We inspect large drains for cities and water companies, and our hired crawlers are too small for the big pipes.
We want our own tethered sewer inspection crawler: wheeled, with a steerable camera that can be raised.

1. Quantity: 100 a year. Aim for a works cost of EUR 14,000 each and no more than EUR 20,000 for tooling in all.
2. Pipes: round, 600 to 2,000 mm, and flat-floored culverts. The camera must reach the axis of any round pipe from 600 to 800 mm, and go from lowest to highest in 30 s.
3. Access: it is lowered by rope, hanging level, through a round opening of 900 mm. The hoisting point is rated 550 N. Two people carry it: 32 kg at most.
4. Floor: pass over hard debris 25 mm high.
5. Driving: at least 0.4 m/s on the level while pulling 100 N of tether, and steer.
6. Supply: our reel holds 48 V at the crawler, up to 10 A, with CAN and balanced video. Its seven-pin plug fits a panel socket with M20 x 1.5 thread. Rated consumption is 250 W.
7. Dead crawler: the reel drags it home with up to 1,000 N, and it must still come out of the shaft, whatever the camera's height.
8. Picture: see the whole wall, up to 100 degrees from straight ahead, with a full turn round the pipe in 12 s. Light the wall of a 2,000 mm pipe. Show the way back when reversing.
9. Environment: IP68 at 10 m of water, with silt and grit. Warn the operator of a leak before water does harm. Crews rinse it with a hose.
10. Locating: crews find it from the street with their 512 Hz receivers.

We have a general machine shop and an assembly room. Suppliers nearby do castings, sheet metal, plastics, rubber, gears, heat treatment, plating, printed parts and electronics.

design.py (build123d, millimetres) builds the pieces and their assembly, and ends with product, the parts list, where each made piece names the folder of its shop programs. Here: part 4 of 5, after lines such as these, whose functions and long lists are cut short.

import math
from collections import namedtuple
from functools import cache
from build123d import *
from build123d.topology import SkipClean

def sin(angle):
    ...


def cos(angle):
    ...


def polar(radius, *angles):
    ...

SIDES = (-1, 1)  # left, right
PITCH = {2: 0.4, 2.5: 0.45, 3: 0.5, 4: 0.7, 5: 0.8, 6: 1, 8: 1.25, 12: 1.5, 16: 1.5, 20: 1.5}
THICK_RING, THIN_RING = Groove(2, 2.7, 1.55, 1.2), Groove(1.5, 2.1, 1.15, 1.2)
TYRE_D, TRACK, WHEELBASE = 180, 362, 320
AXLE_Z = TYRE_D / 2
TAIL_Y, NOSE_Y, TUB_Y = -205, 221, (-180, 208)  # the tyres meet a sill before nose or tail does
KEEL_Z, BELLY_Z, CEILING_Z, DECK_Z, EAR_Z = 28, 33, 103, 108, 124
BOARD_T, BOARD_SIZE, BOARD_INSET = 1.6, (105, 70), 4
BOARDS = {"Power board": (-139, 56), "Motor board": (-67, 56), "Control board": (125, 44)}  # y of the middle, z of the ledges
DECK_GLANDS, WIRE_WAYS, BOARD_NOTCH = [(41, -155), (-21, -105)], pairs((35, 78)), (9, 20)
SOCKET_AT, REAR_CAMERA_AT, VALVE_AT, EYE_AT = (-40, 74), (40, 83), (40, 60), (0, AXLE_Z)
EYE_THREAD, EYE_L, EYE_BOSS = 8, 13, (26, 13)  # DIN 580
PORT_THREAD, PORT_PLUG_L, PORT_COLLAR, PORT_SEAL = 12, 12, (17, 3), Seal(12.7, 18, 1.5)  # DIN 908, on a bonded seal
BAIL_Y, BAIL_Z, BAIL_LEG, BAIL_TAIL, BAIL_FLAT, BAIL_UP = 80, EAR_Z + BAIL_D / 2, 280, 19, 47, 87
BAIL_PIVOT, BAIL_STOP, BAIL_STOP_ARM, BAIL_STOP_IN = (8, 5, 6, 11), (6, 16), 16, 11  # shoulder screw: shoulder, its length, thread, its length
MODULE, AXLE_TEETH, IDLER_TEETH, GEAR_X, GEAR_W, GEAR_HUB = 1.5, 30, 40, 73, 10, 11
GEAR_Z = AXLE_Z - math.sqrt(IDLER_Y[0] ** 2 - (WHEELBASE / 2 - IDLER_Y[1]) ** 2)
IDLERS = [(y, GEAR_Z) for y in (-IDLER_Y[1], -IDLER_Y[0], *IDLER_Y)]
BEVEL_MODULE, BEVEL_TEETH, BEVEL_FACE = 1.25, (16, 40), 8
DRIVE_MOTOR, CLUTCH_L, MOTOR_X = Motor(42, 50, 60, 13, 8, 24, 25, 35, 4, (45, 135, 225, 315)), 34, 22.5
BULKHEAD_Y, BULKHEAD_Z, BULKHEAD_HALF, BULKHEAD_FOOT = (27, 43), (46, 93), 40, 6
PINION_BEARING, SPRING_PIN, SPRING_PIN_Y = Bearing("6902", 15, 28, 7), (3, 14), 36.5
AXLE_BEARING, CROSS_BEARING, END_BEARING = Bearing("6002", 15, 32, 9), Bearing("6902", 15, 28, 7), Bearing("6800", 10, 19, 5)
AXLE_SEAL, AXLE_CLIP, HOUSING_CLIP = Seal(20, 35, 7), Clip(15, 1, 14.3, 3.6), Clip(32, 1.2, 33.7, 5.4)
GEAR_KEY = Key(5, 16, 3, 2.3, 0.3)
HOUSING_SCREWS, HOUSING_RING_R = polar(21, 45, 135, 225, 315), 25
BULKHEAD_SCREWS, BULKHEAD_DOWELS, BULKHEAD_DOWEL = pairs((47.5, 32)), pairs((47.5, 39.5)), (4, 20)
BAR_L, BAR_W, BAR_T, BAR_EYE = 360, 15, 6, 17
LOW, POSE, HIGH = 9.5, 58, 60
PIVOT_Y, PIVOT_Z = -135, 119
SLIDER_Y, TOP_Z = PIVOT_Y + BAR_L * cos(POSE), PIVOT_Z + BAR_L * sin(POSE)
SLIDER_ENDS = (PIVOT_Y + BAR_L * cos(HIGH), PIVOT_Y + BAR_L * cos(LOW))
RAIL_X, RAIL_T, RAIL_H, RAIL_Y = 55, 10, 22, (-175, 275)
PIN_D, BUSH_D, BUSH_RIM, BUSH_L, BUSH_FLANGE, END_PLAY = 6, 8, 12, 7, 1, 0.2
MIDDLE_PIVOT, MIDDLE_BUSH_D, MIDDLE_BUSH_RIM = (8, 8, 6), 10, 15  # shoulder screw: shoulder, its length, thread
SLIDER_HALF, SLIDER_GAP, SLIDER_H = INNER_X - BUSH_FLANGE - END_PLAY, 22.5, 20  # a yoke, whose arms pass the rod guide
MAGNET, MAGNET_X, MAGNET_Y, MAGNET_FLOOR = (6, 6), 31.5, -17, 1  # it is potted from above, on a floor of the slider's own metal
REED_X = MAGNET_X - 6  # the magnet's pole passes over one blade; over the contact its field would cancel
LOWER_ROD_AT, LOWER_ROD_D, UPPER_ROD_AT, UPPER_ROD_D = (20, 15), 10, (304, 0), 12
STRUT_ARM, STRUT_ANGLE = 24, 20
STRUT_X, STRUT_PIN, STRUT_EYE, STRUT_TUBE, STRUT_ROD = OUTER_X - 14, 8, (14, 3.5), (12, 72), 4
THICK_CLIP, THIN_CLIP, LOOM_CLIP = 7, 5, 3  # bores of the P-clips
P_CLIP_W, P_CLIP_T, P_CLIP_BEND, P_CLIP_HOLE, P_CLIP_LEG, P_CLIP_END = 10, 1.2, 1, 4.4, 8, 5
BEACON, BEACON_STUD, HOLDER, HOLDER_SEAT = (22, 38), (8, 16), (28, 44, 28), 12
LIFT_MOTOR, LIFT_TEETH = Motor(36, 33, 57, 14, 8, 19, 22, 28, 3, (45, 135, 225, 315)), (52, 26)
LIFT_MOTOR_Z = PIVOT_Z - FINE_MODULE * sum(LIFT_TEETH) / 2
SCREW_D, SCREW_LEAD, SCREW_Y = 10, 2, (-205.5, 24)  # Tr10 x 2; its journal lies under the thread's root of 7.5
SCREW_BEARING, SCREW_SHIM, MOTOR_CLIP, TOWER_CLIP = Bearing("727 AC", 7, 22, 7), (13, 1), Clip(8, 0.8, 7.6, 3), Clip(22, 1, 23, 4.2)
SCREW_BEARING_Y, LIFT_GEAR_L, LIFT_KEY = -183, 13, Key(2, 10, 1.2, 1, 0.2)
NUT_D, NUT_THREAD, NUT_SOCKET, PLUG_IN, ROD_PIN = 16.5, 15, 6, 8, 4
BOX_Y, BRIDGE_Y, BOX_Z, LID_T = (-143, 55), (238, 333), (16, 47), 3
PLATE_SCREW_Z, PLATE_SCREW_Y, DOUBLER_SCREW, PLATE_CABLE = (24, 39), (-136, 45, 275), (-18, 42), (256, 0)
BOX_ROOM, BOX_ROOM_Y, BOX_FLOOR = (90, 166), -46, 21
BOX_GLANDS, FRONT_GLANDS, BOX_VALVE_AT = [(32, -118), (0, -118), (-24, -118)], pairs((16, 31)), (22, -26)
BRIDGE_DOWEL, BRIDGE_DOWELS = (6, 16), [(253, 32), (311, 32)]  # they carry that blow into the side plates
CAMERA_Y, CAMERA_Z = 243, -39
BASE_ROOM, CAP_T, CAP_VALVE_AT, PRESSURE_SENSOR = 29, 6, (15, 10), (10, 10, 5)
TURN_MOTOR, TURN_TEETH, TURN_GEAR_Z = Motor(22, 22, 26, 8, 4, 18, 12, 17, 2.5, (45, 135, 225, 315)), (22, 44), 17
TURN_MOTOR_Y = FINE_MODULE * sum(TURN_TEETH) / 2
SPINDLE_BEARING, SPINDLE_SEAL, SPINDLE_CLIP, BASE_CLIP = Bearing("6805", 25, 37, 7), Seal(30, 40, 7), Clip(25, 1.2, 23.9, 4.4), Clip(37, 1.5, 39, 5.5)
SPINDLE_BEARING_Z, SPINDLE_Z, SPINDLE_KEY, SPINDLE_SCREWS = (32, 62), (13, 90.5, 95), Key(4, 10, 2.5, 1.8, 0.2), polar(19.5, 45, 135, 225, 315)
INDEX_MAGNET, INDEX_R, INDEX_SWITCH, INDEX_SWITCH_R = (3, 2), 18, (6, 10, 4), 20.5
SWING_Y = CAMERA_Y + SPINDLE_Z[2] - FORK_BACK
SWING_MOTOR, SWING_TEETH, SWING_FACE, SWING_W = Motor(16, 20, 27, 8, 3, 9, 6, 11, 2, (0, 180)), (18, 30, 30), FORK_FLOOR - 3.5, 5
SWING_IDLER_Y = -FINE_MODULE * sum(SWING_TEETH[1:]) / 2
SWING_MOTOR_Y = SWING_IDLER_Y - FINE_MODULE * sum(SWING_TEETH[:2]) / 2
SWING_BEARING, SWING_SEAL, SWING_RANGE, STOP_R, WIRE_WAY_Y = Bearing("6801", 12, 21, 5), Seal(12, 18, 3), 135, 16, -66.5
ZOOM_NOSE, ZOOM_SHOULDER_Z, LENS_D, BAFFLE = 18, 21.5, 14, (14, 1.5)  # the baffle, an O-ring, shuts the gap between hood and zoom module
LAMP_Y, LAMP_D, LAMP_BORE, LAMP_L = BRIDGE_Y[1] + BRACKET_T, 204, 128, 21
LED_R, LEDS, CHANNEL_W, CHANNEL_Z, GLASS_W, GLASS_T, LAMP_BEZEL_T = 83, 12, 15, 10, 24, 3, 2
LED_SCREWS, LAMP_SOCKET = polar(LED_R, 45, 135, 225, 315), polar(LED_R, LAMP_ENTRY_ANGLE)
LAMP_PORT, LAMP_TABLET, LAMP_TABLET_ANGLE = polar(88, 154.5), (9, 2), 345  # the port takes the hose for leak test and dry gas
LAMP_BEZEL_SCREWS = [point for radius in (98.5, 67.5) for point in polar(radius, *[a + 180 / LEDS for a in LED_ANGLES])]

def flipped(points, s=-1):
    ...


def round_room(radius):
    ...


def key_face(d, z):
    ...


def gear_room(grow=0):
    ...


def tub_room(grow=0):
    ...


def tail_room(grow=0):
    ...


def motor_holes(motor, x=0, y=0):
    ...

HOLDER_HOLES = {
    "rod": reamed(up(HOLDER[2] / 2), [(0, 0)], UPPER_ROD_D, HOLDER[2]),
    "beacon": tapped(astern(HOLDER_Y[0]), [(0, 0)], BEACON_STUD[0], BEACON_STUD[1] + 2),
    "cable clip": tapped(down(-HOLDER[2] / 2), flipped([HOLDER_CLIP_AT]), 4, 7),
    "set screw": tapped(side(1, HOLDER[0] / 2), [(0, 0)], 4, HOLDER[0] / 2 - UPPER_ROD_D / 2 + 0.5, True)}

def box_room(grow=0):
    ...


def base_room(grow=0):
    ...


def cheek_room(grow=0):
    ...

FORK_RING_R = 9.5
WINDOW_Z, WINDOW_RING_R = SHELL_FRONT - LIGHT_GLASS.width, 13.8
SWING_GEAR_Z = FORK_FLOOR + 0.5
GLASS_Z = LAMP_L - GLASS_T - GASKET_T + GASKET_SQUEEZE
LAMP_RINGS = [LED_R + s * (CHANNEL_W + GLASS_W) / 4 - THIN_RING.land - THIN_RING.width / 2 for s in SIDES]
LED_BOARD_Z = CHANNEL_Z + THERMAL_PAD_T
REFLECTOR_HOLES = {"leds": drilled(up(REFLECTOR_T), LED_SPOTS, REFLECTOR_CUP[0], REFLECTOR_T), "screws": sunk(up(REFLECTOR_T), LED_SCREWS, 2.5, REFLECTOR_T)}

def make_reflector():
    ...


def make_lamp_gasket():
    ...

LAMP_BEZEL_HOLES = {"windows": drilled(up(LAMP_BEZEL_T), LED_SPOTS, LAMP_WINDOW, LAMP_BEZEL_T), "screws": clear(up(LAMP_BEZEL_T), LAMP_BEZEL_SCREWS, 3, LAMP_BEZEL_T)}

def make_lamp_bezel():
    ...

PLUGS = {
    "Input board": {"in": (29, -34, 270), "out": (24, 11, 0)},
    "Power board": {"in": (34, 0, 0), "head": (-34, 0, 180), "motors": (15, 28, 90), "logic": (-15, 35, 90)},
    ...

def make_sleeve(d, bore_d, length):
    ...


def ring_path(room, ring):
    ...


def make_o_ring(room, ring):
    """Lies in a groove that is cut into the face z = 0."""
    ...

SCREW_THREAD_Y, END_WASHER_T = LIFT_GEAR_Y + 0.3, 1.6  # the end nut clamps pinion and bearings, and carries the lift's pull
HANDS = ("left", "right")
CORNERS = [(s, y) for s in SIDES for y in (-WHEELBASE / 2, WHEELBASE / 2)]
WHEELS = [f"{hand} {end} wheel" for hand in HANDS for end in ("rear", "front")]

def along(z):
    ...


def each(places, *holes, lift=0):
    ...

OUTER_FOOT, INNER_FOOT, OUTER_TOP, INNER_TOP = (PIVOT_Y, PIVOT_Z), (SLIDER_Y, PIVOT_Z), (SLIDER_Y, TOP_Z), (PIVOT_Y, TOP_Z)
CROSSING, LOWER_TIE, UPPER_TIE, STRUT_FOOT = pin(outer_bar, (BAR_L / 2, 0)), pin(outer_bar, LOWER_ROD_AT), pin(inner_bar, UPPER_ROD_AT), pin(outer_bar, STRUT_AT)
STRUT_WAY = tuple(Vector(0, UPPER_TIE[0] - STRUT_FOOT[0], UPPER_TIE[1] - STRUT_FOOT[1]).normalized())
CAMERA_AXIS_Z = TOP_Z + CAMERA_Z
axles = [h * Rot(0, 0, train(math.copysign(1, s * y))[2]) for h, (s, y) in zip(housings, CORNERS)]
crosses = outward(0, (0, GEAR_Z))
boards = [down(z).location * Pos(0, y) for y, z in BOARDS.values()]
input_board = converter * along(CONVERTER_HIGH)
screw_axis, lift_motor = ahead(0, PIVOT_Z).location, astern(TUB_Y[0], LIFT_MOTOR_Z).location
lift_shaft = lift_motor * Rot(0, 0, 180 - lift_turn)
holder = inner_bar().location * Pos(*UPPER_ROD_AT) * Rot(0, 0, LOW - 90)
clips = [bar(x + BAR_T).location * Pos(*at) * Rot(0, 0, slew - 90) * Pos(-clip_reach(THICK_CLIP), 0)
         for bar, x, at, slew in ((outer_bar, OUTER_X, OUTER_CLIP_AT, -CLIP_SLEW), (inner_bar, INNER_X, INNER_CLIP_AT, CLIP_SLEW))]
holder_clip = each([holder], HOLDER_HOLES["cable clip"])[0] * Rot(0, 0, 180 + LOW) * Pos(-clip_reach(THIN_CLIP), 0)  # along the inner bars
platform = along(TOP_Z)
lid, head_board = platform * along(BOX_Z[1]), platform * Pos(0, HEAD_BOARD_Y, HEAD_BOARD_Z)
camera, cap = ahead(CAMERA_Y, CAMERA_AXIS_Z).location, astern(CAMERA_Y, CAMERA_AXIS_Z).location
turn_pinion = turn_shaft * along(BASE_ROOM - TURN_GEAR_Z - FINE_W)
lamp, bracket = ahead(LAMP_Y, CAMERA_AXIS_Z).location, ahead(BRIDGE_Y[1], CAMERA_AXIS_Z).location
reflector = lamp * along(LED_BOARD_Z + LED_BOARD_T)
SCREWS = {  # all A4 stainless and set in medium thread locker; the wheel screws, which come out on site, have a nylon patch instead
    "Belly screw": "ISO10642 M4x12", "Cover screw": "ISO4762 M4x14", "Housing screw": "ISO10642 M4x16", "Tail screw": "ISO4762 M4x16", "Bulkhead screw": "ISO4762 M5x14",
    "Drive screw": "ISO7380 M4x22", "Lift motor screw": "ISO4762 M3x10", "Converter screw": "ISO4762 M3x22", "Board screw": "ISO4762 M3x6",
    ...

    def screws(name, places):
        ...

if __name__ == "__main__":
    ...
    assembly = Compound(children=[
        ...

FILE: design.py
        reflector * make_reflector(),  # Reflector-1
        reflector * Pos(*polar(LED_R, LAMP_TABLET_ANGLE)[0]) * make_sleeve(LAMP_TABLET[0], 0, LAMP_TABLET[1]),  # Lamp desiccant-1
        *screws("Reflector screw", each([reflector], REFLECTOR_HOLES["screws"])),  # Reflector screw
        lamp * along(GLASS_Z) * make_o_ring(round_room(LAMP_RINGS[0]), THIN_RING),  # Inner lamp O-ring-1
        lamp * along(GLASS_Z) * make_o_ring(round_room(LAMP_RINGS[1]), THIN_RING),  # Outer lamp O-ring-1
        lamp * along(GLASS_Z) * make_sleeve(2 * LED_R + GLASS_W, 2 * LED_R - GLASS_W, GLASS_T),  # Lamp glass-1
        lamp * along(GLASS_Z + GLASS_T) * make_lamp_gasket(),  # Lamp gasket-1
        lamp * along(LAMP_L) * make_lamp_bezel(),  # Lamp bezel-1
        *screws("Lamp bezel screw", each([lamp * along(LAMP_L)], LAMP_BEZEL_HOLES["screws"])),  # Lamp bezel screw
    ])

    # ------------------------------------------------------------ the product

    X, Y, Z, BACK, DOWN = [1, 0, 0], [0, 1, 0], [0, 0, 1], [0, -1, 0], [0, 0, -1]
    ALUMINIUM, STAINLESS, GEAR_STEEL, ACETAL = "aluminium 6061-T6", "stainless steel 316", "case-hardening steel 16MnCr5", "acetal (POM)"
    BLACK, GREY, BRIGHT, BLUE = "black anodised aluminium", "dark grey anodised aluminium", "aluminium", "#1b2240 anodised aluminium"

    MADE = {
        (ALUMINIUM, GREY): ["Hull", "Belly plate", "Side cover", "Tail plate", "Axle housing", "Base rail", "Slider", "Rod guide", "Lamp housing", "Lamp bracket", "Fork", "Cheek cover", "Camera cap", "Spindle"],
        (ALUMINIUM, BLACK): ["Rim", "Platform lid", "Shell", "Lens hood", "Bridge", "Rest post"],
        (ALUMINIUM, BLUE): ["Platform box"],
        (ALUMINIUM, BRIGHT): ["Motor bulkhead", "Axle spacer", "Side plate", "Doubler", "Camera base", "Motor plate", "Spindle spacer", "Bezel", "Lamp bezel"],
        (STAINLESS, "stainless steel"): ["Axle", "Wheel washer", "Grit washer", "Trunnion", "Swing wheel", "Seal track", "Push rod", "Rod plug"],
        (STAINLESS, "dark grey stainless steel"): ["Outer bar", "Inner bar", "Lower rod", "Upper rod", "Screw tube", "Bail"],
        ("stainless steel 303", "stainless steel"): ["Rotation pinion", "Swing pinion"],
        ("alloy steel 42CrMo4", "steel"): ["Cross shaft"],
        (GEAR_STEEL, "steel"): ["Axle gear", "Idler", "Lift wheel", "Lift pinion"],
        ("brass C360", "brass"): ["Rotation wheel", "Swing idler"],
        ("phosphor bronze", "bronze"): ["Idler bush"],
        (ACETAL, "white plastic"): ["Slider shoe", "Top shoe", "Reflector"],
        (ACETAL, "black plastic"): ["Beacon holder"],
        ("rubber NR", "black rubber"): ["Tyre"],
        ("silicone", "grey rubber"): ["Thermal pad", "Lamp gasket"],  # the pad is a ceramic-filled silicone of 3 W/m K
        ("FR4", "green"): [*BOARDS, "Input board", "Head board"],
        ("FR4", "white"): ["LED board", "Head LED board"]}

    def bought(name, material=None, finish=None, grams=None, threads=None):
        return {key: value for key, value in dict(bought=name, material=material, finish=finish, grams=grams, threads=threads).items() if value}

    def stud(d, start, end):
        return [{"male": True, "d": d, "pitch": PITCH[d], "from": [0, 0, start], "to": [0, 0, end]}]

    def nuts(d, points, depth):
        return [{"male": False, "d": d, "pitch": PITCH[d], "from": [x, y, 0], "to": [x, y, -depth]} for x, y in points]

    def motor_threads(motor):
        return nuts(motor.screw, motor_holes(motor), 2 * motor.screw)

    def o_ring(room, ring):
        return bought(f"O-ring {ring_path(room, ring).length / math.pi - ring.cord:.0f} x {ring.cord}, NBR 70", "rubber NBR", "black rubber")

    def lip_seal(seal):
        return bought(f"rotary shaft seal {seal.bore} x {seal.outside} x {seal.width}, type AS, nbr, stainless spring", "rubber", "black rubber")

    def circlip(clip):
        return bought(f"{'shaft circlip DIN 471' if clip.groove < clip.d else 'bore circlip DIN 472'} {clip.d} x {clip.thick}", "spring steel", "blackened spring steel") | {"flexible": True}

    def key(k, material="steel C45", finish="bright steel"):
        return bought(f"parallel key DIN6885 A {k.width} x {k.width} x {k.length}, {material}", material, finish)

    def shoulder_screw(d, length, thread, thread_length=BAR_T):
        return bought(f"shoulder screw {d} x {length}, M{thread} x {thread_length}, A4-80 stainless", STAINLESS, "stainless steel", threads=stud(thread, -length, -length - thread_length))

    def dowel(d, length):
        return bought(f"hardened dowel pin {d} m6 x {length}, stainless, ISO 8734", "stainless steel 420", "stainless steel")

    def sleeve(size):
        return bought(f"spacer sleeve {size}, acetal", ACETAL, "black plastic")

    DRIVE_UNIT = "planetary gear motor 42 mm, 24 V, 75 W, 120 rpm, 3.4 N m, with encoder and electromagnetic tooth clutch 24 V 6 W, shaft with cross hole"
    LIFT_UNIT = "planetary gear motor 36 mm, 24 V, 110 rpm, 1.5 N m, encoder, keyed shaft"
    TURN_UNIT, SWING_UNIT = "planetary gear motor 22 mm, 12 V, 12 rpm, 0.4 N m, encoder, slip clutch 0.8 N m", "planetary gear motor 16 mm, 12 V, 10 rpm, 0.3 N m, encoder, slip clutch 0.6 N m"
    SCREW_UNIT, STRUT_UNIT = "lead screw Tr10 x 2, stainless, machined end, with round bronze nut 16.5 x 21, counterbored", "gas spring with eyes 4/12, stainless, stroke 40, length 145, 180 N"
    SLIP_UNIT = "capsule slip ring 12.4 mm, 18 ways, 2 A"
    BEARINGS = {"Axle": AXLE_BEARING, "Cross": CROSS_BEARING, "End": END_BEARING, "Pinion": PINION_BEARING, "Spindle": SPINDLE_BEARING, "Swing": SWING_BEARING}
    pieces = {name: {"folder": name.lower().replace(" ", "_"), "material": material, "finish": finish} for (material, finish), names in MADE.items() for name in names}
    pieces |= {name: bought(size, STAINLESS, "blackened stainless steel" if name == "Plate screw" else "stainless steel") for name, size in SCREWS.items()}
    pieces |= {f"{name} bearing {which} ring": bought(f"BEARING {bearing.name}") for name, bearing in BEARINGS.items() for which in ("outer", "inner")}
    pieces |= {f"Screw bearing {which} ring": bought(f"angular contact ball bearing {SCREW_BEARING.name}, 7 x 22 x 7, 25 degrees, paired back to back", "bearing steel 100Cr6", "bright steel") for which in ("outer", "inner")}
    pieces |= {
        "Belly O-ring": o_ring(tub_room, THICK_RING), "Cover O-ring": o_ring(gear_room, THICK_RING), "Tail O-ring": o_ring(tail_room, THICK_RING),
        "Housing O-ring": o_ring(round_room(HOUSING_RING_R), THIN_RING), "Lid O-ring": o_ring(box_room, THIN_RING), "Cap O-ring": o_ring(base_room, THIN_RING),
        "Fork O-ring": o_ring(round_room(FORK_RING_R), THIN_RING), "Cheek O-ring": o_ring(cheek_room, THIN_RING), "Window O-ring": o_ring(round_room(WINDOW_RING_R), THIN_RING),
        "Inner lamp O-ring": o_ring(round_room(LAMP_RINGS[0]), THIN_RING), "Outer lamp O-ring": o_ring(round_room(LAMP_RINGS[1]), THIN_RING),
        "Axle seal": lip_seal(AXLE_SEAL), "Spindle seal": lip_seal(SPINDLE_SEAL), "Swing seal": lip_seal(SWING_SEAL),
        "Tube O-ring": bought("O-ring 19 x 1.5, NBR 70", "rubber NBR", "black rubber"), "Baffle": bought(f"O-ring {BAFFLE[0]} x {BAFFLE[1]}, NBR 70", "rubber NBR", "black rubber"),
        "Rod seal": bought("X-ring 14 x 1.78, NBR 70", "rubber NBR", "black rubber"), "Rod wiper": bought("rod wiper 14 x 18 x 3, metal case, NBR", "rubber NBR", "black rubber"),
        "Shaft circlip": circlip(AXLE_CLIP), "Housing circlip": circlip(HOUSING_CLIP), "Lift circlip": circlip(MOTOR_CLIP), "Tower circlip": circlip(TOWER_CLIP),
        "Spindle circlip": circlip(SPINDLE_CLIP), "Base circlip": circlip(BASE_CLIP), "Key": key(GEAR_KEY, STAINLESS, "stainless steel"), "Lift key": key(LIFT_KEY), "Spindle key": key(SPINDLE_KEY),
        "Middle pivot": shoulder_screw(*MIDDLE_PIVOT), "Gas spring pin": shoulder_screw(STRUT_PIN, 16, 6), "Bail pivot": shoulder_screw(*BAIL_PIVOT),
        "Pivot sleeve": sleeve("12 x 6.2 x 7"), "Long sleeve": sleeve("12 x 8.2 x 12"), "Short sleeve": sleeve("12 x 8.2 x 5"),
        "Idler pin": bought("hardened dowel pin ISO 8734 10 x 28", "bearing steel 100Cr6", "bright steel"),
        "Slider pin": dowel(PIN_D, 35), "Bar pin": dowel(PIN_D, 16), "Top pivot": dowel(PIN_D, 22), "Swing idler pin": dowel(4, 16), "Stop pin": dowel(3, 16),
        "Rod pin": dowel(ROD_PIN, SLIDER_H), "Bulkhead dowel": dowel(*BULKHEAD_DOWEL), "Bridge dowel": dowel(*BRIDGE_DOWEL), "Bail stop": dowel(*BAIL_STOP),
        "Guide bush": bought("plain bush 14 x 16 x 6, plastic", ACETAL, "dark grey plastic"), "Shim ring": bought("shim ring DIN 988 7 x 13 x 1", "spring steel", "bright steel"),
        "Wave washer": bought("wave spring washer 12 x 18 x 0.2, for 12 mm shaft, 25 N", "spring steel", "blackened spring steel") | {"flexible": True},
        **{name: bought(f"nylon P-clip {d} mm, 10 wide, M4, black", "PA6", "black plastic") | {"flexible": True} for name, d in (("Cable clip", THICK_CLIP), ("Thin cable clip", THIN_CLIP), ("Loom clip", LOOM_CLIP))},
        "Pivot bush": bought("flanged plain bush 6 x 8 x 7, flange 12, plastic", ACETAL, "dark grey plastic"),
        "Middle bush": bought("flanged plain bush 8 x 10 x 7, flange 15, plastic", ACETAL, "dark grey plastic"),
        "Lead bush": bought("flanged plain bush 3 x 4.5 x 5, flange 7.5, plastic", "filled pa6 with solid lubricant", "dark grey plastic", 0.09),
        "Loom bush": bought("flanged plain bush 4 x 5.5 x 6, flange 9.5, plastic", "filled pa6 with solid lubricant", "dark grey plastic", 0.15),
        "End washer": bought("ISO7089 M6", "steel"), "End nut": bought("ISO7040 M6", "steel"), "Magnet": bought("MAGNET 6x6"), "Index magnet": bought("MAGNET 3x2"),
        "Swing magnet": bought("disc magnet 6 x 2.5, magnetised across its diameter", "steel", "nickel", 0.5), "Magnet potting": bought("epoxy potting compound", "resin", "black plastic", 0.5),
        "Drive motor": bought(DRIVE_UNIT, "steel", "grey zinc steel", 690), "Drive clutch": bought(DRIVE_UNIT, "steel", "blackened steel", 190, motor_threads(DRIVE_MOTOR)), "Drive shaft": bought(DRIVE_UNIT, "steel C45", "steel", 12),
        "Lift motor": bought(LIFT_UNIT, "steel", "grey zinc steel", 390, motor_threads(LIFT_MOTOR)), "Lift motor shaft": bought(LIFT_UNIT, "steel C45", "steel", 10),
        "Rotation motor": bought(TURN_UNIT, "steel", "grey zinc steel", 85, motor_threads(TURN_MOTOR)), "Rotation motor shaft": bought(TURN_UNIT, "steel C45", "steel", 2),
        "Swing motor": bought(SWING_UNIT, "steel", "grey zinc steel", 45, motor_threads(SWING_MOTOR)), "Swing motor shaft": bought(SWING_UNIT, "steel C45", "steel", 1),
        "Bevel pinion": bought("bevel gear module 1.25, 16 teeth, teeth hardened, bore 8, ground hub 15 with cross hole", GEAR_STEEL, "blackened steel"),
        "Pinion pin": bought("slotted spring pin ISO 8752 3 x 14, heavy duty, 6.32 kN", "spring steel", "blackened spring steel", 0.5) | {"flexible": True},
        "Bevel wheel": bought("bevel gear module 1.25, 40 teeth, hardened, bore 15 with keyway", GEAR_STEEL, "blackened steel"),
        "Lead screw": bought(SCREW_UNIT, STAINLESS, "stainless steel", 110, stud(6, SCREW_THREAD_Y, SCREW_Y[0])), "Lead nut": bought(SCREW_UNIT, "phosphor bronze", "bronze", 22),
        "Gas spring tube": bought(STRUT_UNIT, STAINLESS, "black paint", 35), "Gas spring rod": bought(STRUT_UNIT, STAINLESS, "chrome", 13),
        "Slip ring rotor": bought(SLIP_UNIT, "PBT-GF30", "black plastic", 8), "Slip ring stator": bought(SLIP_UNIT, "PBT-GF30", "black plastic", 4),
        "Tether socket": bought("bulkhead connector M20 x 1.5, power inlet with data, 7 pins, keyed, 100 V 13 A, IP68", STAINLESS, "stainless steel", 55, stud(20, 0, -14)),
        "Camera plug": bought("circular connector M16, 19 pins, panel socket with its plug, 60 V 3 A, IP68", STAINLESS, "black plastic", 45, stud(16, 0, -10)),
        "Lamp plug": bought("circular connector M12 A, 4 pins, panel socket with its plug, 250 V 4 A, IP68", STAINLESS, "black plastic", 28, stud(12, 0, -8)),
        "Rear camera": bought("rear camera M16 x 1.5 with LEDs, 5 V 1 W, IP68", STAINLESS, "stainless steel", 30, stud(16, 0, -16)),
        "Fill valve": bought("gas fill valve M8 with sealing cap", STAINLESS, "stainless steel", 12, stud(8, 0, -8)),
        "Port plug": bought("screw plug DIN908 M12x1.5, stainless A4, hexagon socket 6", STAINLESS, "stainless steel", threads=stud(PORT_THREAD, 0, -PORT_PLUG_L)),
        "Port seal": bought("bonded seal M12, 12.7 x 18 x 1.5, stainless and nitrile", STAINLESS, "stainless steel"),
        "Lamp port screw": bought("sealing screw M4 x 8, socket head with captive O-ring, stainless A4", STAINLESS, "stainless steel", threads=stud(4, 0, -8)),
        "Towing eye": bought("eye bolt DIN 580 M8, 140 kg, stainless A4", STAINLESS, "stainless steel", 50, stud(EYE_THREAD, 0, -EYE_L)),
        "Gland": bought("screw-in cable gland M12 x 1.5 with O-ring, for 3 to 6.5 mm, IP68", "brass", "black paint", 14, stud(12, 0, -7)),
        "Grommet": bought("grommet for a 12 mm hole in a 6 mm plate, bore 9", "rubber EPDM", "black rubber", 1),
        "Converter": bought("dc-dc converter, quarter brick, isolated, 36 to 75 V in, 24 V 20 A out", "aluminium", "black plastic", 85),
        "Reed switch": bought("reed switch, potted, 20 x 6 x 4, 30 V 0.5 A", "PBT-GF30", "black plastic", 2),
        "Index switch": bought("hall switch, potted, 10 x 6 x 4, 3.3 V 3 mA, open drain", "PBT-GF30", "black plastic", 1),
        "Swing sensor": bought("magnetic angle sensor, absolute, 12 bit, potted, 16 x 16 x 5, 3.3 V 7 mA, PWM output", "PBT-GF30", "black plastic", 2),
        "Pressure sensor": bought("pressure sensor, absolute, 2 bar, potted, 10 x 10 x 5, 3.3 V 3 mA, analogue output", "PBT-GF30", "black plastic", 1),
        "Lamp desiccant": bought("molecular sieve tablet 9 x 2, self-adhesive", "felt", "white", 0.2),
        "Desiccant": bought("silica gel pack 5 g, self-adhesive", "felt", "white", 5), "Camera desiccant": bought("silica gel pack 1 g, self-adhesive", "felt", "white", 1),
        "Beacon": bought("locating sonde 512 Hz with M8 stud, 12 V 0.5 W, IP68", "PA6", "black plastic", 45, stud(BEACON_STUD[0], 0, -BEACON_STUD[1])),
        "Zoom module": bought("camera module 1080p, 10 x zoom, 28 x 50, 12 V 3 W", "aluminium", "black plastic", 60),
        "Window": bought("sapphire window 17 x 2", "glass", "clear", 1.8), "Head light glass": bought("toughened glass ring 35 x 19 x 3", "glass", "clear", 5),
        "Lamp glass": bought("toughened glass ring 190 x 142 x 3", "glass", "clear", 94)}

    def n(name, *numbers):
        return [f"{name}-{k}" for k in numbers]

    def one(*names, k=1):
        return [f"{name}-{k}" for name in names]

    def lot(name, count, k=1):
        """The k-th lot of so many copies."""
        return n(name, *range((k - 1) * count + 1, k * count + 1))

    def rings(name, k):
        return one(f"{name} bearing outer ring", f"{name} bearing inner ring", k=k)

    def out(k):
        return [SIDES[k - 1], 0, 0]

    def inward(k):
        return [-SIDES[k - 1], 0, 0]

    IDLER_BODIES = [f"{hand} idler {k}" for hand in HANDS for k in range(1, 5)]
    bodies = {
        "hull": ["Hull-1"],
        **{name: one("Axle", "Axle gear", "Shaft circlip", "Grit washer", "Rim", "Tyre", "Wheel washer", "Wheel screw", k=k) + lot("Key", 2, k) + lot("Axle bearing inner ring", 2, k) for k, name in enumerate(WHEELS, 1)},
        **{name: one("Idler", "Idler bush", k=k) for k, name in enumerate(IDLER_BODIES, 1)},
        **{f"{hand} cross shaft": one("Cross shaft", "Bevel wheel", "Cross bearing inner ring", "End bearing inner ring", k=k) + n("Axle gear", 4 + k) + lot("Key", 2, 4 + k) + lot("Shaft circlip", 2, 2 + k) for k, hand in enumerate(HANDS, 1)},
        **{f"{hand} motor": one("Drive shaft", "Bevel pinion", "Pinion pin", "Pinion bearing inner ring", k=k) for k, hand in enumerate(HANDS, 1)},
        "bail": one("Bail"),
        "lift motor": one("Lift motor shaft", "Lift wheel", "Lift key", "Lift circlip"),
        "lift screw": one("Lead screw", "Shim ring", "Lift pinion", "End washer", "End nut") + n("Lift key", 2) + lot("Screw bearing inner ring", 2),
        "slider": one("Slider", "Lead nut", "Push rod", "Rod plug", "Rod pin", "Magnet", "Magnet potting") + lot("Slider pin", 2) + lot("Slider shoe", 2) + lot("Pivot sleeve", 2),
        "outer bars": lot("Outer bar", 2) + lot("Bar pin", 4) + lot("Middle bush", 2) + one("Lower rod", "Cable clip", "Clip screw") + lot("Rod screw", 2) + lot("Gas spring pin", 2) + lot("Long sleeve", 2),
        "inner bars": lot("Inner bar", 2) + lot("Pivot bush", 2, 2) + lot("Middle pivot", 2) + lot("Top pivot", 2) + lot("Pivot sleeve", 2, 2) + lot("Rod screw", 2, 2) + lot("Short sleeve", 2)
        + one("Upper rod", "Beacon holder", "Holder set screw", "Beacon", "Thin cable clip") + n("Cable clip", 2) + n("Clip screw", 2, 3),
        **{f"{hand} {part}": n(name, k) for k, hand in enumerate(HANDS, 1) for part, name in (("spring rod", "Gas spring rod"), ("spring tube", "Gas spring tube"), ("top shoe", "Top shoe"))},
        "platform": one("Platform box", "Bridge", "Platform lid", "Lid O-ring", "Head board", "Camera base", "Camera cap", "Cap O-ring", "Camera plug", "Motor plate", "Lead bush", "Rotation motor", "Spindle spacer", "Base circlip",
                        "Slip ring stator", "Index switch", "Pressure sensor", "Camera desiccant", "Lamp bracket", "Grommet", "Lamp port screw", "Lamp desiccant",
                        "Lamp housing", "Lamp plug", "Thermal pad", "LED board", "Reflector", "Inner lamp O-ring", "Outer lamp O-ring", "Lamp glass", "Lamp gasket", "Lamp bezel")
        + n("Desiccant", 2) + n("Fill valve", 2, 3) + n("Gland", *range(3, 8)) + lot("Board screw", 4, 4) + lot("Pivot bush", 2, 3) + [copy for name, count in {
            "Lid screw": 16, "Side plate": 2, "Doubler": 2, "Plate screw": 8, "Doubler screw": 4, "Doubler end screw": 2, "Camera screw": 4, "Cap screw": 6, "Motor plate screw": 2, "Rotation motor screw": 4,
            "Spindle bearing outer ring": 2, "Spindle seal": 2, "Bridge dowel": 4, "Bracket screw": 4, "Lamp screw": 6, "Reflector screw": 4, "Lamp bezel screw": len(LAMP_BEZEL_SCREWS)}.items() for copy in lot(name, count)],
        "rotation motor": one("Rotation motor shaft", "Rotation pinion", "Rotation set screw"),
        "fork": one("Fork", "Spindle", "Seal track", "Rotation wheel", "Index magnet", "Spindle key", "Spindle circlip", "Slip ring rotor", "Fork O-ring", "Swing motor", "Swing idler pin", "Stop pin", "Swing sensor", "Loom clip")
        + n("Clip screw", 4) + n("Camera desiccant", 2) + [copy for name, count in {
            "Spindle bearing inner ring": 2, "Spindle screw": 4, "Cheek cover": 2, "Cheek O-ring": 2, "Cheek screw": 16, "Swing bearing outer ring": 2, "Swing seal": 4, "Swing motor screw": 2}.items() for copy in lot(name, count)],
        "swing motor": one("Swing motor shaft", "Swing pinion"),
        "swing idler": one("Swing idler"),
        "shell": one("Shell", "Swing wheel", "Swing magnet", "Trunnion", "Loom bush", "Wave washer", "Zoom module", "Head LED board", "Baffle", "Window O-ring", "Window", "Lens hood", "Head light glass", "Bezel")
        + lot("Bezel screw", 4) + lot("Swing bearing inner ring", 2)}

    def joined(how, first, second):
        return [[a, b, how] for a, b in zip(first, second if len(second) > 1 else second * len(first))]

    # Dowel pins and the shell's two stems are pressed in with retaining compound, which also seals them
    # Plastic bushes and shoes are also shut in by their flanges. The magnets are potted in epoxy; the zoom module lies in silicone, from which it can be drawn; head light and baffle are bedded on it likewise.
    # The tyres' beads are stretched over the rims' lips and then bonded. Nut and plug are silver-soldered to the push rod; screw tube and seal track are bonded and sealed with retaining compound.
    # Window, lens hood and head light glass are bonded and sealed with black epoxy. The wheels go on with marine grease, which the two washers shut in the keyway.
    joins = [
        *joined("glue", lot("Tyre", 4), lot("Rim", 4)),
        *joined("solder", one("Lead nut", "Rod plug"), one("Push rod")), ["Rod pin-1", "Slider-1", "press"], ["Screw tube-1", "Rod guide-1", "glue"], *joined("press", one("Guide bush", "Rod wiper"), one("Rod guide")),
        *joined("press", lot("Pinion bearing outer ring", 2), one("Motor bulkhead")), *joined("press", lot("Bulkhead dowel", 2), one("Hull")),
        ["Seal track-1", "Spindle-1", "glue"], ["Index magnet-1", "Rotation wheel-1", "glue"], ["Index switch-1", "Camera base-1", "glue"], *joined("glue", one("Camera desiccant", "Pressure sensor"), one("Camera cap")),
        ["Camera desiccant-2", "Fork-1", "glue"], ["Lamp desiccant-1", "LED board-1", "glue"], ["Swing magnet-1", "Swing wheel-1", "glue"], ["Swing sensor-1", "Cheek cover-1", "glue"], ["Loom bush-1", "Trunnion-1", "press"],
        *joined("glue", one("Window", "Head light glass"), one("Lens hood")), *joined("press", lot("Bridge dowel", 4), one("Bridge")),
        *joined("press", 2 * lot("Pinion pin", 2), lot("Bevel pinion", 2) + lot("Drive shaft", 2)),
        *joined("press", lot("Idler bush", 8), lot("Idler", 8)), *joined("press", lot("Idler pin", 8) + lot("Cross bearing outer ring", 2) + lot("Bail stop", 2), one("Hull")),
        *joined("press", lot("End bearing outer ring", 2), lot("Side cover", 2)), *joined("press", lot("Axle seal", 8), sorted(2 * lot("Axle housing", 4))),
        *joined("glue", lot("Reed switch", 2) + one("Desiccant"), one("Hull")), ["Desiccant-2", "Platform box-1", "glue"],
        *joined("press", lot("Slider pin", 2), one("Slider")), *joined("press", lot("Slider shoe", 2), lot("Slider pin", 2)), *joined("glue", one("Magnet", "Magnet potting"), one("Slider")),
        *joined("press", lot("Bar pin", 4) + lot("Middle bush", 2), 3 * lot("Outer bar", 2)), *joined("press", lot("Top pivot", 2), lot("Inner bar", 2)),
        *joined("press", lot("Pivot bush", 6), lot("Base rail", 2) + lot("Inner bar", 2) + lot("Side plate", 2)), ["Lead bush-1", "Motor plate-1", "press"],
        *joined("press", lot("Spindle seal", 2), one("Camera base")), ["Slip ring rotor-1", "Spindle-1", "glue"],
        *joined("press", lot("Swing seal", 4) + lot("Swing bearing outer ring", 2) + one("Swing idler pin", "Stop pin"), one("Fork")),
        ["Swing pinion-1", "Swing motor shaft-1", "glue"], *joined("press", one("Swing wheel", "Trunnion"), one("Shell")), ["Zoom module-1", "Shell-1", "glue"], *joined("glue", one("Head LED board", "Baffle"), one("Zoom module"))]

    def hinge(name, on, at, axis=X, moves=None, **more):
        return {"name": name, "type": "hinge", "on": on, "moves": moves or name, "at": list(at), "axis": axis, **more}

    def slide(name, on, at, axis, travel, moves=None):
        return {"name": name, "type": "slide", "on": on, "moves": moves or name, "at": list(at), "axis": list(axis), "range": travel}

    def strut_length(slope):
        return math.dist((UPPER_ROD_AT[0] - BAR_L / 2, 0), polar(STRUT_ARM, 2 * slope + STRUT_ANGLE)[0])

    LIFT_RANGE = [SLIDER_Y - SLIDER_ENDS[1], SLIDER_Y - SLIDER_ENDS[0]]
    joints = [
        *[hinge(name, "hull", (s * TRACK / 2, y, AXLE_Z)) for name, (s, y) in zip(WHEELS, CORNERS)],
        *[hinge(name, "hull", (s * GEAR_X, y, z)) for name, (s, y, z) in zip(IDLER_BODIES, [(s, *at) for s in SIDES for at in IDLERS])],
        *[hinge(f"{hand} cross shaft", "hull", (s * GEAR_X, 0, GEAR_Z)) for s, hand in zip(SIDES, HANDS)],
        *[hinge(f"{hand} motor", "hull", (s * MOTOR_X, BULKHEAD_Y[1], GEAR_Z), Y) for s, hand in zip(SIDES, HANDS)],
        slide("lift", "hull", (0, *INNER_FOOT), BACK, LIFT_RANGE, "slider"),
        hinge("bail", "hull", (0, BAIL_Y, BAIL_Z), [-1, 0, 0], range=[0, BAIL_UP], after={"lift": LIFT_RANGE[0]}, holds_by="hand"),
        hinge("lift screw", "hull", (0, SCREW_BEARING_Y, PIVOT_Z), Y), hinge("lift motor", "hull", (0, TUB_Y[0], LIFT_MOTOR_Z), Y),
        hinge("outer bars", "hull", (0, *OUTER_FOOT)), hinge("inner bars", "slider", (0, *INNER_FOOT)), hinge("platform", "inner bars", (0, *INNER_TOP)),
        *[joint for s, hand in zip(SIDES, HANDS) for joint in (
            slide(f"{hand} top shoe", "platform", (s * RAIL_X, *OUTER_TOP), BACK, LIFT_RANGE),
            hinge(f"{hand} spring rod", "outer bars", (s * STRUT_X, *STRUT_FOOT)),
            slide(f"{hand} spring tube", f"{hand} spring rod", (s * STRUT_X, *STRUT_FOOT), STRUT_WAY, [strut_length(a) - strut_length(POSE) for a in (LOW, HIGH)]))],
        hinge("camera rotation", "platform", (0, CAMERA_Y, CAMERA_AXIS_Z), Y, "fork"), hinge("rotation motor", "platform", (0, CAMERA_Y, CAMERA_AXIS_Z + TURN_MOTOR_Y), Y),
        hinge("camera swing", "fork", (0, SWING_Y, CAMERA_AXIS_Z), Z, "shell", range=[-SWING_RANGE, SWING_RANGE]),
        hinge("swing idler", "fork", (0, SWING_Y + SWING_IDLER_Y, CAMERA_AXIS_Z + SWING_GEAR_Z), Z), hinge("swing motor", "fork", (0, SWING_Y + SWING_MOTOR_Y, CAMERA_AXIS_Z + SWING_FACE), Z)]
    loops = [{"between": ["outer bars", "inner bars"], "at": [0, *CROSSING], "axis": X},
             *[{"between": [f"{hand} top shoe", "outer bars"], "at": [s * RAIL_X, *OUTER_TOP], "axis": X} for s, hand in zip(SIDES, HANDS)],
             *[{"between": [f"{hand} spring tube", "inner bars"], "at": [s * STRUT_X, *UPPER_TIE], "axis": X} for s, hand in zip(SIDES, HANDS)]]

    def geared(*wheels):
        """Couples along a train of (joint, copy, teeth), each following the one before."""
        return [{"follows": b[0], "drive": a[0], "ratio": -a[2] / b[2], "between": [b[1], a[1]]} for a, b in zip(wheels, wheels[1:])]

    couples = [
        *[couple for k, hand in enumerate(HANDS) for idle in [[(IDLER_BODIES[4 * k + i], f"Idler-{4 * k + i + 1}", IDLER_TEETH) for i in range(4)]] for couple in geared(
            (WHEELS[2 * k], f"Axle gear-{2 * k + 1}", AXLE_TEETH), *idle[:2], (f"{hand} cross shaft", f"Axle gear-{5 + k}", AXLE_TEETH), *idle[2:], (WHEELS[2 * k + 1], f"Axle gear-{2 * k + 2}", AXLE_TEETH))],
        *[{"follows": f"{hand} motor", "drive": f"{hand} cross shaft", "ratio": -s * BEVEL_TEETH[1] / BEVEL_TEETH[0], "between": one("Bevel pinion", "Bevel wheel", k=k)} for k, (s, hand) in enumerate(zip(SIDES, HANDS), 1)],
        {"follows": "lift screw", "drive": "lift", "ratio": 360 / SCREW_LEAD, "between": one("Lead screw", "Lead nut"), "unit": True},
        *geared(("lift screw", "Lift pinion-1", LIFT_TEETH[1]), ("lift motor", "Lift wheel-1", LIFT_TEETH[0])),
        *geared(("camera rotation", "Rotation wheel-1", TURN_TEETH[1]), ("rotation motor", "Rotation pinion-1", TURN_TEETH[0])),
        *geared(("camera swing", "Swing wheel-1", SWING_TEETH[2]), ("swing idler", "Swing idler-1", SWING_TEETH[1]), ("swing motor", "Swing pinion-1", SWING_TEETH[0]))]

    def put(copies, way=None, travel=30, **more):
        return {"put": copies, **({"from": list(way), "travel": travel} if way else {}), **more}

    def group(name, *group_steps):
        return {"group": name, "steps": list(group_steps)}

    def way_of(place):
        return [round(v, 4) for v in Plane(place).z_dir]

    def key_in(name, k, place, then=None):
        """A key drops into its seat, after coming in along the shaft if that lies in a pocket."""
        drop = [({"Key": GEAR_KEY, "Lift key": LIFT_KEY, "Spindle key": SPINDLE_KEY}[name].in_shaft + 0.2) * v for v in way_of(place * key_face(0, 0).location)]
        return put(n(name, k), path=[drop, [45 * v for v in then]] if then else [[5 * v for v in drop]])

    def axle_unit(k):
        s = (k + 1) // 2
        return group(f"axle unit {k}", put(n("Axle housing", k)), put(rings("Axle", 2 * k - 1), out(s), 85), put(n("Axle spacer", k), out(s), 80), put(rings("Axle", 2 * k), out(s), 40),
                     put(n("Housing circlip", k), out(s)), put(n("Axle seal", 2 * k - 1), out(s)), put(n("Axle seal", 2 * k), out(s)), put(n("Axle", k), out(s), 110), put(n("Grit washer", k), out(s)),
                     key_in("Key", 2 * k, axles[k - 1]), put(n("Housing O-ring", k), inward(s)))

    def drive_side(s):
        pair, four = (2 * s - 1, 2 * s), range(4 * s - 3, 4 * s + 1)
        return [
            *[axle_unit(k) for k in pair],
            group(f"side cover {s}", put(n("Side cover", s)), put(rings("End", s), inward(s)), *[put([f"@axle unit {k}"], out(s), 40) for k in pair], put(lot("Housing screw", 8, s), inward(s)),
                  *[key_in("Key", 2 * k - 1, axles[k - 1], inward(s)) for k in pair], put(n("Axle gear", *pair), inward(s)), put(n("Shaft circlip", *pair), inward(s)), put(n("Cover O-ring", s), inward(s), 20)),
            put(lot("Idler pin", 4, s), out(s), 40), key_in("Key", 8 + 2 * s, crosses[s - 1], out(s)), put(n("Axle gear", 4 + s), out(s), 40), put(n("Shaft circlip", 4 + 2 * s), out(s)),
            *[step for k in four for step in (group(f"idler {k}", put(n("Idler", k)), put(n("Idler bush", k), inward(s))), put([f"@idler {k}"], out(s)))],
            put([f"@side cover {s}"], out(s), 40), put(lot("Cover screw", 12, s), out(s))]

    def scissor_side(s):
        return group(f"bars {s}", put(n("Outer bar", s)), put(n("Bar pin", s, s + 2), out(s)), put(n("Middle bush", s), inward(s)), put(n("Inner bar", s), inward(s)), put(one("Middle pivot", "Top pivot", k=s), out(s)),
                     put(n("Pivot bush", s + 2), inward(s)), put(n("Long sleeve", s), inward(s)), put(n("Short sleeve", s), inward(s)), put(one("Gas spring rod", "Gas spring tube", k=s), inward(s)), put(n("Gas spring pin", s), inward(s)))

    # Every lead is laid and plugged while its room is open: the lid and the belly plate go on after tail, glands and platform.
    # Then hull, platform box, camera and lamp are each leak-tested and purged; the first three keep 0.3 bar of dry nitrogen.
    order = [
        put(one("Hull")), put(lot("Reed switch", 2) + one("Desiccant"), DOWN, 85),
        *[step for s in (1, 2) for step in (
            put(rings("Cross", s), out(s), 40),
            group(f"cross shaft {s}", put(n("Cross shaft", s)), key_in("Key", 7 + 2 * s, crosses[s - 1]), put(n("Bevel wheel", s), inward(s), 40), put(n("Shaft circlip", 3 + 2 * s), inward(s))),
            put([f"@cross shaft {s}"], path=[[42 * v for v in inward(s)], [0, 0, -80]]))],
        put(one("Lift motor", "Lift motor shaft"), path=[[0, 22, 0], [0, 0, -80]]), put(lot("Lift motor screw", 4), BACK, 40),
        group("converter", put(one("Converter")), put(one("Input board"), DOWN, 10)), put(["@converter"], DOWN, 80), put(lot("Converter screw", 4), DOWN, 85),
        group("drives", put(one("Motor bulkhead")), *[step for s in (1, 2) for step in (put(rings("Pinion", s), BACK), put(one("Drive motor", "Drive clutch", "Drive shaft", k=s), Y, 40))],
              put(lot("Drive screw", 8), BACK, 40), put(lot("Bevel pinion", 2), BACK), put(lot("Pinion pin", 2), DOWN, 35)),
        put(["@drives"], path=[[0, 7.5, 0], [0, 0, -75]]), put(lot("Bulkhead dowel", 2), DOWN, 80), put(lot("Bulkhead screw", 2), DOWN, 80),
        put(lot("Gland", 2), Z, 12),
        *drive_side(1), *drive_side(2),
        put(one("Tube O-ring"), Y, 15), put(rings("Screw", 2), BACK, 45), put(rings("Screw", 1), BACK, 40), put(one("Tower circlip"), BACK),
        group("push rod", put(one("Lead screw", "Lead nut")), put(one("Push rod"), Y, 190), put(one("Rod plug"), Y), put(one("Shim ring"), BACK, 45)),
        group("rod guide", put(one("Rod guide")), put(one("Rod seal"), Y, 12), put(one("Rod wiper"), Y, 10), put(one("Guide bush"), BACK, 20), put(one("Screw tube"), BACK, 15)),
        put(["@push rod"], Y, 60), put(["@rod guide"], Y, 245), put(lot("Guide screw", 2), Z), key_in("Lift key", 1, lift_shaft, BACK), key_in("Lift key", 2, screw_axis, BACK),
        put(one("Lift wheel"), BACK), put(one("Lift pinion"), BACK), put(one("Lift circlip", "End washer"), BACK), put(one("End nut"), BACK),
        group("tail", put(one("Tail plate")), put(one("Tether socket", "Rear camera", "Fill valve"), BACK), put(one("Tail O-ring"), Y, 15)),
        put(["@tail"], BACK), put(lot("Tail screw", 10) + one("Towing eye", "Port seal"), BACK), put(one("Port plug"), BACK),
        scissor_side(1), scissor_side(2),
        *[group(f"rail {s}", put(n("Base rail", s)), put(n("Pivot bush", s), inward(s)), put(n("Rest post", s), Z), put(n("Rail screw", 8 + s), DOWN, 40)) for s in (1, 2)],
        group("slider", put(one("Slider")), *[put(n("Slider pin", s), out(s)) for s in (1, 2)], put(one("Magnet"), Z), put(one("Magnet potting"), in_place="poured")),
        group("upper rod", put(one("Beacon holder")), put(one("Thin cable clip"), out(1), 15), put(n("Clip screw", 3), out(1), 15),
              put(one("Beacon"), way_of(each([holder], HOLDER_HOLES["beacon"])[0])), put(one("Upper rod"), X, 65), put(one("Holder set screw"), way_of(each([holder], HOLDER_HOLES["set screw"])[0]))),
        group("scissor", put(["@bars 1"]), put(["@slider"], X, 40), put(["@upper rod"], X), put(one("Lower rod"), X), put(["@bars 2"], X, 40),
              *[step for s in (1, 2) for step in (put(n("Rod screw", s, s + 2), out(s)), put(n("Pivot sleeve", s), out(s)), put(one("Slider shoe", "Top shoe", k=s), out(s)), put([f"@rail {s}"], out(s)))]),
        put(["@scissor"], Y, 460), put(lot("Rail screw", 8), Z, 40), put(one("Rod pin"), Z),
        put(lot("Cable clip", 2), X, 15), put(lot("Clip screw", 2), X, 15),
        group("window", put(one("Lens hood")), put(one("Window"), BACK, 10), put(one("Head light glass"), Y, 10)),
        group("shell", put(one("Shell")), put(one("Zoom module"), Y, 60), put(one("Head LED board"), Y, 15), put(one("Baffle", "Window O-ring"), Y, 15), put(["@window"], Y, 15), put(one("Bezel"), Y, 15), put(lot("Bezel screw", 4), Y)),
        group("top cover", put(one("Cheek cover")), put(one("Swing sensor"), DOWN, 10)),
        group("fork", put(one("Fork")), *[step for k, way in ((1, Z), (2, DOWN)) for step in (put(n("Swing seal", 2 * k - 1), way), put(n("Swing seal", 2 * k), way), put(rings("Swing", k), way))],
              put(one("Swing motor", "Swing motor shaft"), DOWN, 100), put(lot("Swing motor screw", 2) + one("Swing idler pin"), Z), put(one("Swing pinion"), Z),
              put(["@shell"], Y, 70), put(one("Swing wheel"), Z, 40), put(one("Wave washer", "Stop pin"), DOWN, 35), put(one("Trunnion"), DOWN, 40), put(one("Swing idler", "Swing magnet"), Z),
              put(one("Loom bush", "Loom clip") + n("Camera desiccant", 2), DOWN), put(n("Clip screw", 4), DOWN),
              *[step for k, way, cover in ((1, Z, "@top cover"), (2, DOWN, "Cheek cover-2")) for step in (put(n("Cheek O-ring", k), way, 10), put([cover], way, 10), put(lot("Cheek screw", 8, k), way))],
              put(one("Fork O-ring"), BACK, 10), put(one("Spindle"), BACK, 15), put(lot("Spindle screw", 4), BACK), put(one("Seal track"), BACK, 85)),
        group("rotation motor", put(one("Motor plate")), put(one("Lead bush"), BACK), put(one("Rotation motor", "Rotation motor shaft"), Y), put(lot("Rotation motor screw", 4), BACK), put(one("Rotation pinion"), BACK),
              put(one("Rotation set screw"), way_of(turn_pinion * key_face(0, 0).location))),

        group("camera cap", put(one("Camera cap")), put(one("Camera plug") + n("Fill valve", 3), BACK), put(one("Cap O-ring", "Camera desiccant", "Pressure sensor"), Y, 10)),
        group("rotation wheel", put(one("Rotation wheel")), put(one("Index magnet"), Y, 15)),
        group("camera", put(one("Camera base")), put(one("Index switch"), BACK, 35), put(rings("Spindle", 1), Y, 65), put(one("Spindle spacer"), Y, 60), put(rings("Spindle", 2), Y, 35), put(one("Base circlip"), Y), *[put(n("Spindle seal", k), Y) for k in (1, 2)],
              put(["@rotation motor"], BACK, 95), put(lot("Motor plate screw", 2), BACK, 45), put(["@fork"], Y, 90), key_in("Spindle key", 1, camera, BACK), put(["@rotation wheel"], BACK, 40),
              put(one("Spindle circlip"), BACK), put(one("Slip ring rotor", "Slip ring stator"), BACK, 45), put(["@camera cap"], BACK, 20), put(lot("Cap screw", 6), BACK)),
        group("lamp", put(one("Lamp housing")), put(one("Lamp plug", "Lamp port screw"), BACK), put(one("Thermal pad"), Y), put(one("LED board"), Y), put(one("Lamp desiccant"), Y), put(one("Reflector"), Y), put(lot("Reflector screw", 4), Y), put(one("Inner lamp O-ring", "Outer lamp O-ring"), Y),
              put(one("Lamp glass"), Y), put(one("Lamp gasket"), Y), put(one("Lamp bezel"), Y), put(lot("Lamp bezel screw", len(LAMP_BEZEL_SCREWS)), Y)),
        group("head", put(one("Bridge")), put(["@camera"], DOWN), put(lot("Camera screw", 4), Z, 45), put(one("Lamp bracket"), Z, 60), put(lot("Bracket screw", 4), Y), put(["@lamp"], Y, 130), put(lot("Lamp screw", 6), BACK)),
        group("platform", put(one("Platform box")), put(n("Gland", 3, 4, 5) + n("Fill valve", 2), DOWN), put(n("Gland", 6, 7), Y), put(one("Head board") + n("Desiccant", 2), Z), put(lot("Board screw", 4, 4), Z)),
        *[group(f"side plate {s}", put(n("Side plate", s)), put(n("Pivot bush", s + 4), inward(s)), put(n("Pivot sleeve", s + 2), inward(s)), put(n("Doubler", s), out(s)), put(n("Doubler end screw", s), out(s))) for s in (1, 2)],
        *[put([f"@side plate {s}"], out(s)) for s in (1, 2)], put(["@platform"], Z, 80), put(["@head"], Z, 220), put(one("Grommet"), X, 12),
        *[put(lot("Bridge dowel", 2, s) + lot("Plate screw", 4, s) + lot("Doubler screw", 2, s), out(s)) for s in (1, 2)],
        put(one("Lid O-ring"), Z, 10), put(one("Platform lid"), Z, 20), put(lot("Lid screw", 16), Z),
        put(one(*BOARDS), DOWN, 40), put(lot("Board screw", 12), DOWN, 40),
        group("belly", put(one("Belly plate")), put(one("Belly O-ring"), Z, 10)), put(["@belly"], DOWN, 20), put(lot("Belly screw", 16), DOWN),
        *[put(n("Bail stop", s), out(s)) for s in (1, 2)], put(one("Bail"), path=[[0, 0, 20], [0, -340, 0]]), *[put(n("Bail pivot", s), out(s)) for s in (1, 2)],
        *[step for k in range(1, 5) for way in [out((k + 1) // 2)] for step in (
            group(f"wheel {k}", put(n("Rim", k)), put(n("Tyre", k), way, 120)),
            put([f"@wheel {k}"], way, 70), put(n("Wheel washer", k), way, 60), put(n("Wheel screw", k), way, 70))]]

    def cable(d, *route, body="hull", finish="black rubber"):
        """A route is points; a name among them is the body that carries the points after it."""
        through = []
        for point in route:
            if isinstance(point, str):
                body = point
            else:
                through.append([body, [round(v, 2) for v in point]])
        legs = [(Vector(*b[1]) - Vector(*a[1])) for a, b in zip(through, through[1:])]
        for step, before, after in zip(through, [legs[0], *legs], [*legs, legs[-1]]):
            step.append([round(v, 3) for v in (before / before.length ** 2 + after / after.length ** 2).normalized()])
        return {"d": d, "finish": finish, "through": through}

    def on(place, *points):
        return [tuple((place * Pos(*point)).position) for point in points]

    def plug(board, name, end=False):
        """The first 4 mm of a lead that starts, or ends, at a board's socket."""
        x, y, way = PLUGS[board][name]
        place = {**dict(zip(BOARDS, boards)), "Input board": input_board, "Head board": head_board}[board]
        return on(place, *[(x + k * cos(way), y + k * sin(way), BOARD_T + 3) for k in ((4, 0) if end else (0, 4))])

    def upright(x, y, *heights):
        return [(x, y, z) for z in heights]

    def clipped(place, d):
        return on(place, *[(0, y, d / 2 + P_CLIP_T) for y in (-6, 6)])

    THICK, THIN = DECK_GLANDS
    POWER_GLAND, BEACON_GLAND, DATA_GLAND = BOX_GLANDS
    RED, BLUE_WIRE, GREY_WIRE = "red plastic", "blue plastic", "grey plastic"
    SOCKET_END, CAMERA_END = (SOCKET_AT[0], TAIL_Y + 6, SOCKET_AT[1]), (REAR_CAMERA_AT[0], TAIL_Y + 8, REAR_CAMERA_AT[1])
    LAMP_ENTRY = flipped(LAMP_SOCKET)[0][0], CAMERA_Z + LAMP_SOCKET[0][1]
    # Supply and stop: the surface unit holds 48 V at the crawler, up to 10 A, by adding the tether's drop (17 V over 120 m of 2.5 mm2, so 65 V at most).
    # Its latching stop button cuts that supply, so all drives stop and both clutches open. Rated work takes 250 W; all drives at their peaks, with the lights, take 16 A at 24 V, or 410 W.
    # 48 V: tether socket to the input board (fuse 10 A, reverse-polarity transistor, surge clamp, 200 uF against the tether's 80 uH), into which the converter is soldered.
    # The converter isolates, so the drop in the power return stays off the signals. The socket's 7 pins: 48 V, its return, the CAN pair, the video pair, and the screen as signal ground.
    # 24 V, 20 A: converter, by the input board, to the power board (fuse F1, 20 A), from there to the motor board, and through fuse F2 (3 A) and the thick lift cable to the head board.
    # 5 V, 1.5 A: power board to the control board, which makes 3.3 V and feeds the encoders and the rear camera. 12 V, 1.5 A and 3.3 V: made on the head board.
    # Left and right drive motor (3.1 A, 6 A peak): bridges U1 and U2 of the motor board, sockets left and right; their clutches: U4 and U5, on the same sockets.
    # Lift motor (1.2 A): bridge U3 of the motor board, socket lift. R3 limits it to 1.3 A, or 1000 N with a freshly greased screw; when its encoder stands still, the controller cuts it.
    # The three encoders, both reed switches and the rear camera: the control board's sockets.
    # The reed switches close some 10 mm before the lift's ends; from there it creeps, and the encoder counts it to a halt.
    # Inclinometer and the hull's pressure sensor: on the control board. The box's is on the head board, which reads the camera's by the camera cable.
    # Both CAN ports bear 60 V and have surge clamps, and the tether's pair has resetting fuses. Commands and video: two pairs of the tether to the control board, and the thin lift cable to the head board.
    # Both cameras give analogue HD, which the control board's balanced driver sends up its pair to the surface unit's equaliser.
    # Rotation and swing motor (12 V, 0.3 A) with their encoders: bridges and inputs of the head board, by the camera cable; swing motor, swing sensor and zoom module through the slip ring.
    # Head light (12 V, 0.12 A): its switch on the head board, by the camera cable and the slip ring. Index switch: an input of the head board, by the camera cable.
    # The ring lamp's water pads: an input of the head board, by two of the lamp cable's four cores.
    # Ring lamp (24 V, 1.3 A): the head board's dimmer, by the lamp cable. Beacon (12 V): its switch on the head board, by the beacon lead.
    cables = [
        cable(3, SOCKET_END, (-37, -190, 77), (-34, -178, 79), (-30, -110, 80), *plug("Input board", "in", True), finish=RED),
        cable(4, *plug("Input board", "out"), (-36.5, -31.5, 78.5), (-40, -42, 73.5), (-40, -60, 70), (-39, -105, 70), (-46, -130, 67), (-48.5, -138, 59), (-45, -139, 52.5), *plug("Power board", "in", True), finish=RED),
        cable(4, *plug("Power board", "motors"), (-12, -97, 50), (-3, -89, 50), *plug("Motor board", "in", True), finish=RED),
        cable(2.5, *plug("Power board", "logic"), (16, -85, 44), (17, -40, 38), (19, 40, 38), *plug("Control board", "logic", True), finish=RED),
        cable(3, *plug("Motor board", "signals"), (0, -10, 48), (0, 22, 41), *plug("Control board", "signals", True), finish=GREY_WIRE),
        cable(3, SOCKET_END, (-38, -190, 75.5), (-35, -178, 75), (-30, -110, 64), (-25, -40, 63), (-21, -12, 58), (-22, 14, 44), (-22, 40, 40), *plug("Control board", "tether", True), finish=BLUE_WIRE),
        cable(2, CAMERA_END, (37.5, -190, 81), (34, -178, 79), (30, -110, 63), (25, -40, 60), (21, -12, 57), (22, 14, 44), (30, 40, 39), *plug("Control board", "rear camera", True), finish=BLUE_WIRE),
        *[lead for s, hand in zip(SIDES, HANDS) for lead in (
            cable(3, *plug("Motor board", hand), (s * 15, -10, 48), (s * 9, 22, 42), (s * 6, 50, 42), (s * 4, 80, 49), (s * 3, 165, 49), (s * 4, 175, 50), (s * 8, 183, 53.5), finish=RED),
            cable(1.5, *plug("Motor board", hand), (s * 17, -10, 46), (s * 14, 22, 41), (s * 19, 49, 41), (s * 22, 58, 43), (s * MOTOR_X, 60, GEAR_Z - DRIVE_MOTOR.d / 2 + 1), finish=RED),
            cable(2, (s * MOTOR_X, 200, 58), (s * MOTOR_X, 204, 56), (s * MOTOR_X, 206, 49), (s * MOTOR_X, 203, 42), (s * MOTOR_X, 195, 39.5), *plug("Control board", hand, True), finish=GREY_WIRE))],
        cable(2.5, (8, -76, 76), (11, -69, 75), (22, -66, 73), (40, -67, 69), (48, -67, 61), (45, -67, 53), *plug("Motor board", "lift", True), finish=RED),
        cable(2, (0, -76, 76), (0, -60, 73), (-5, -15, 60), (-10, 16, 44), (-28, 55, 38), *plug("Control board", "lift", True), finish=GREY_WIRE),
        *[cable(1.2, (REED_X + 2 + 1.5 * k, y + MAGNET_Y + 3 * s, 101), (REED_X + 2 + 1.5 * k, y + MAGNET_Y + 26 * s, 100.5), (-20, 120 - (30 - k) * s, 96), (-44, 124 - (8 - k) * s, 90), (-48.5, 125 - (2.5 - k) * s, 76),
                (-48.5, 125 - (1.5 - k / 2) * s, 46), (-46, 125, 40.5), *plug("Control board", "reeds", True), finish=GREY_WIRE) for s, y in zip((1, -1), SLIDER_ENDS) for k in SIDES],
        # The thin one runs in the free lane left of the sonde. Its clip points it forward, so that it folds there in one upright loop of 18 mm radius, well inside the bars and behind the slider
        cable(3, *plug("Power board", "head"), (45, -139, 52.5), (48.5, -140, 60), (46, -147, 76), *upright(*THICK, 92, CEILING_Z - 2), finish=RED),
        cable(6.5, *upright(*THICK, CEILING_Z - 2, 132), (41, -168, 167), "outer bars", (49, -154, 198), (53, -110, 207), *clipped(clips[0], THICK_CLIP), (70, -48, 249), (70, -20, 296),
              "inner bars", (70, -40, 320), (70, -67, 325), *clipped(clips[1], THICK_CLIP), (43, -125, 372), "platform", *on(platform, *upright(*POWER_GLAND, -8, BOX_FLOOR + 2))),
        cable(3, *on(platform, *upright(*POWER_GLAND, BOX_FLOOR + 2, 25), (29, -117, 33), (22, -113, 34)), *plug("Head board", "in", True), body="platform", finish=RED),
        cable(2.5, *plug("Control board", "head"), (46, 125, 41), (48.5, 124, 48), (48, 118, 78), (40, 90, 95), (31, 55, 96.5), (30, 25, 96.5), (15, 8, 96.5), (-14, 3, 96.5), (-27, -15, 96.5), (-27, -70, 94), (-23, -96, 91), (-21.3, -103.5, 95), (*THIN, CEILING_Z - 2), finish=BLUE_WIRE),
        cable(4.5, *upright(*THIN, CEILING_Z - 2, 131), "outer bars", (-20, -91, 190), (-19, -71, 251), "inner bars", (-18, -80, 313), *clipped(holder_clip, THIN_CLIP)[::-1], (-20, -118, 384),
              "platform", *on(platform, *upright(*DATA_GLAND, -6, BOX_FLOOR + 2))),
        cable(2, *on(platform, *upright(*DATA_GLAND, BOX_FLOOR + 2, 25), (-24.5, -116, 29.5), (-25.5, -111, 31)), *plug("Head board", "data", True), body="platform", finish=BLUE_WIRE),
        cable(3, *on(holder, (-11, -46, 0), (-17, -42, 0), (-20, -28, 0), (-20, 0, 0)), "platform", (0, -120, 402), *on(platform, *upright(*BEACON_GLAND, -6, 24), (-3, -117, 32), (-10, -113, 33)),
              *plug("Head board", "beacon", True), body="inner bars"),
        # to the lamp and the camera
        cable(4, *plug("Head board", "lamp"), *on(platform, (22, -5, 31), (16, 30, 31), (16, 80, 31), (24, 140, 21), (41, 210, 6), (46, 238, 1.5), (50, 251, 0.5), (58, PLATE_CABLE[0], 0), (69, 258, -3), (78, 268, -13),
                                                  *[(LAMP_ENTRY[0], y, LAMP_ENTRY[1]) for y in (285, LAMP_Y + LED_BOARD_Z)]), body="platform"),
        cable(5, *plug("Head board", "camera"), *on(platform, (-16, 0, 34), (-16, 32, 31), (-16, 80, 31), (-10, 125, 18)), *on(camera, *upright(0, TURN_MOTOR_Y, -62, -40)), body="platform"),
        cable(2, *plug("Head board", "head light"), *on(platform, (-2, -22, 33), (-12, -6, 36), (-16, 32, 31), (-16, BOX_Y[1] - 2, 31)), body="platform", finish=GREY_WIRE),
        cable(1.5, *on(camera, (0, 33, 4), (-3, 33, 7), (-14, 28, 9), (-22, 17, 12), (-22.5, 14, 22), (-22, 10, 26.5), (-INDEX_SWITCH_R, INDEX_SWITCH[1] / 2, 27)), body="platform", finish=GREY_WIRE),
        cable(1.5, *on(camera, (0, 33, 4), (3, 33, 7), (10, 33, 8), (14, 33, 13), (14, 33, 21), (13.5, 33, 28), (13.3, 33, 72), (12.3, 33, 78), (9.3, 33, 81)), body="platform", finish=GREY_WIRE),
        cable(2, *on(camera, (0, 31, 4), (0, 28, 7), (0, 20, 8), (0, 6, 7)), body="platform", finish=GREY_WIRE),
        cable(1.2, *on(camera, (3, 30, 4), (5, 28, 7), (10, 23, 6.5), (14, 18, 3), (CAP_VALVE_AT[0], CAP_VALVE_AT[1] + PRESSURE_SENSOR[1] / 2, 2.5)), body="platform", finish=GREY_WIRE),
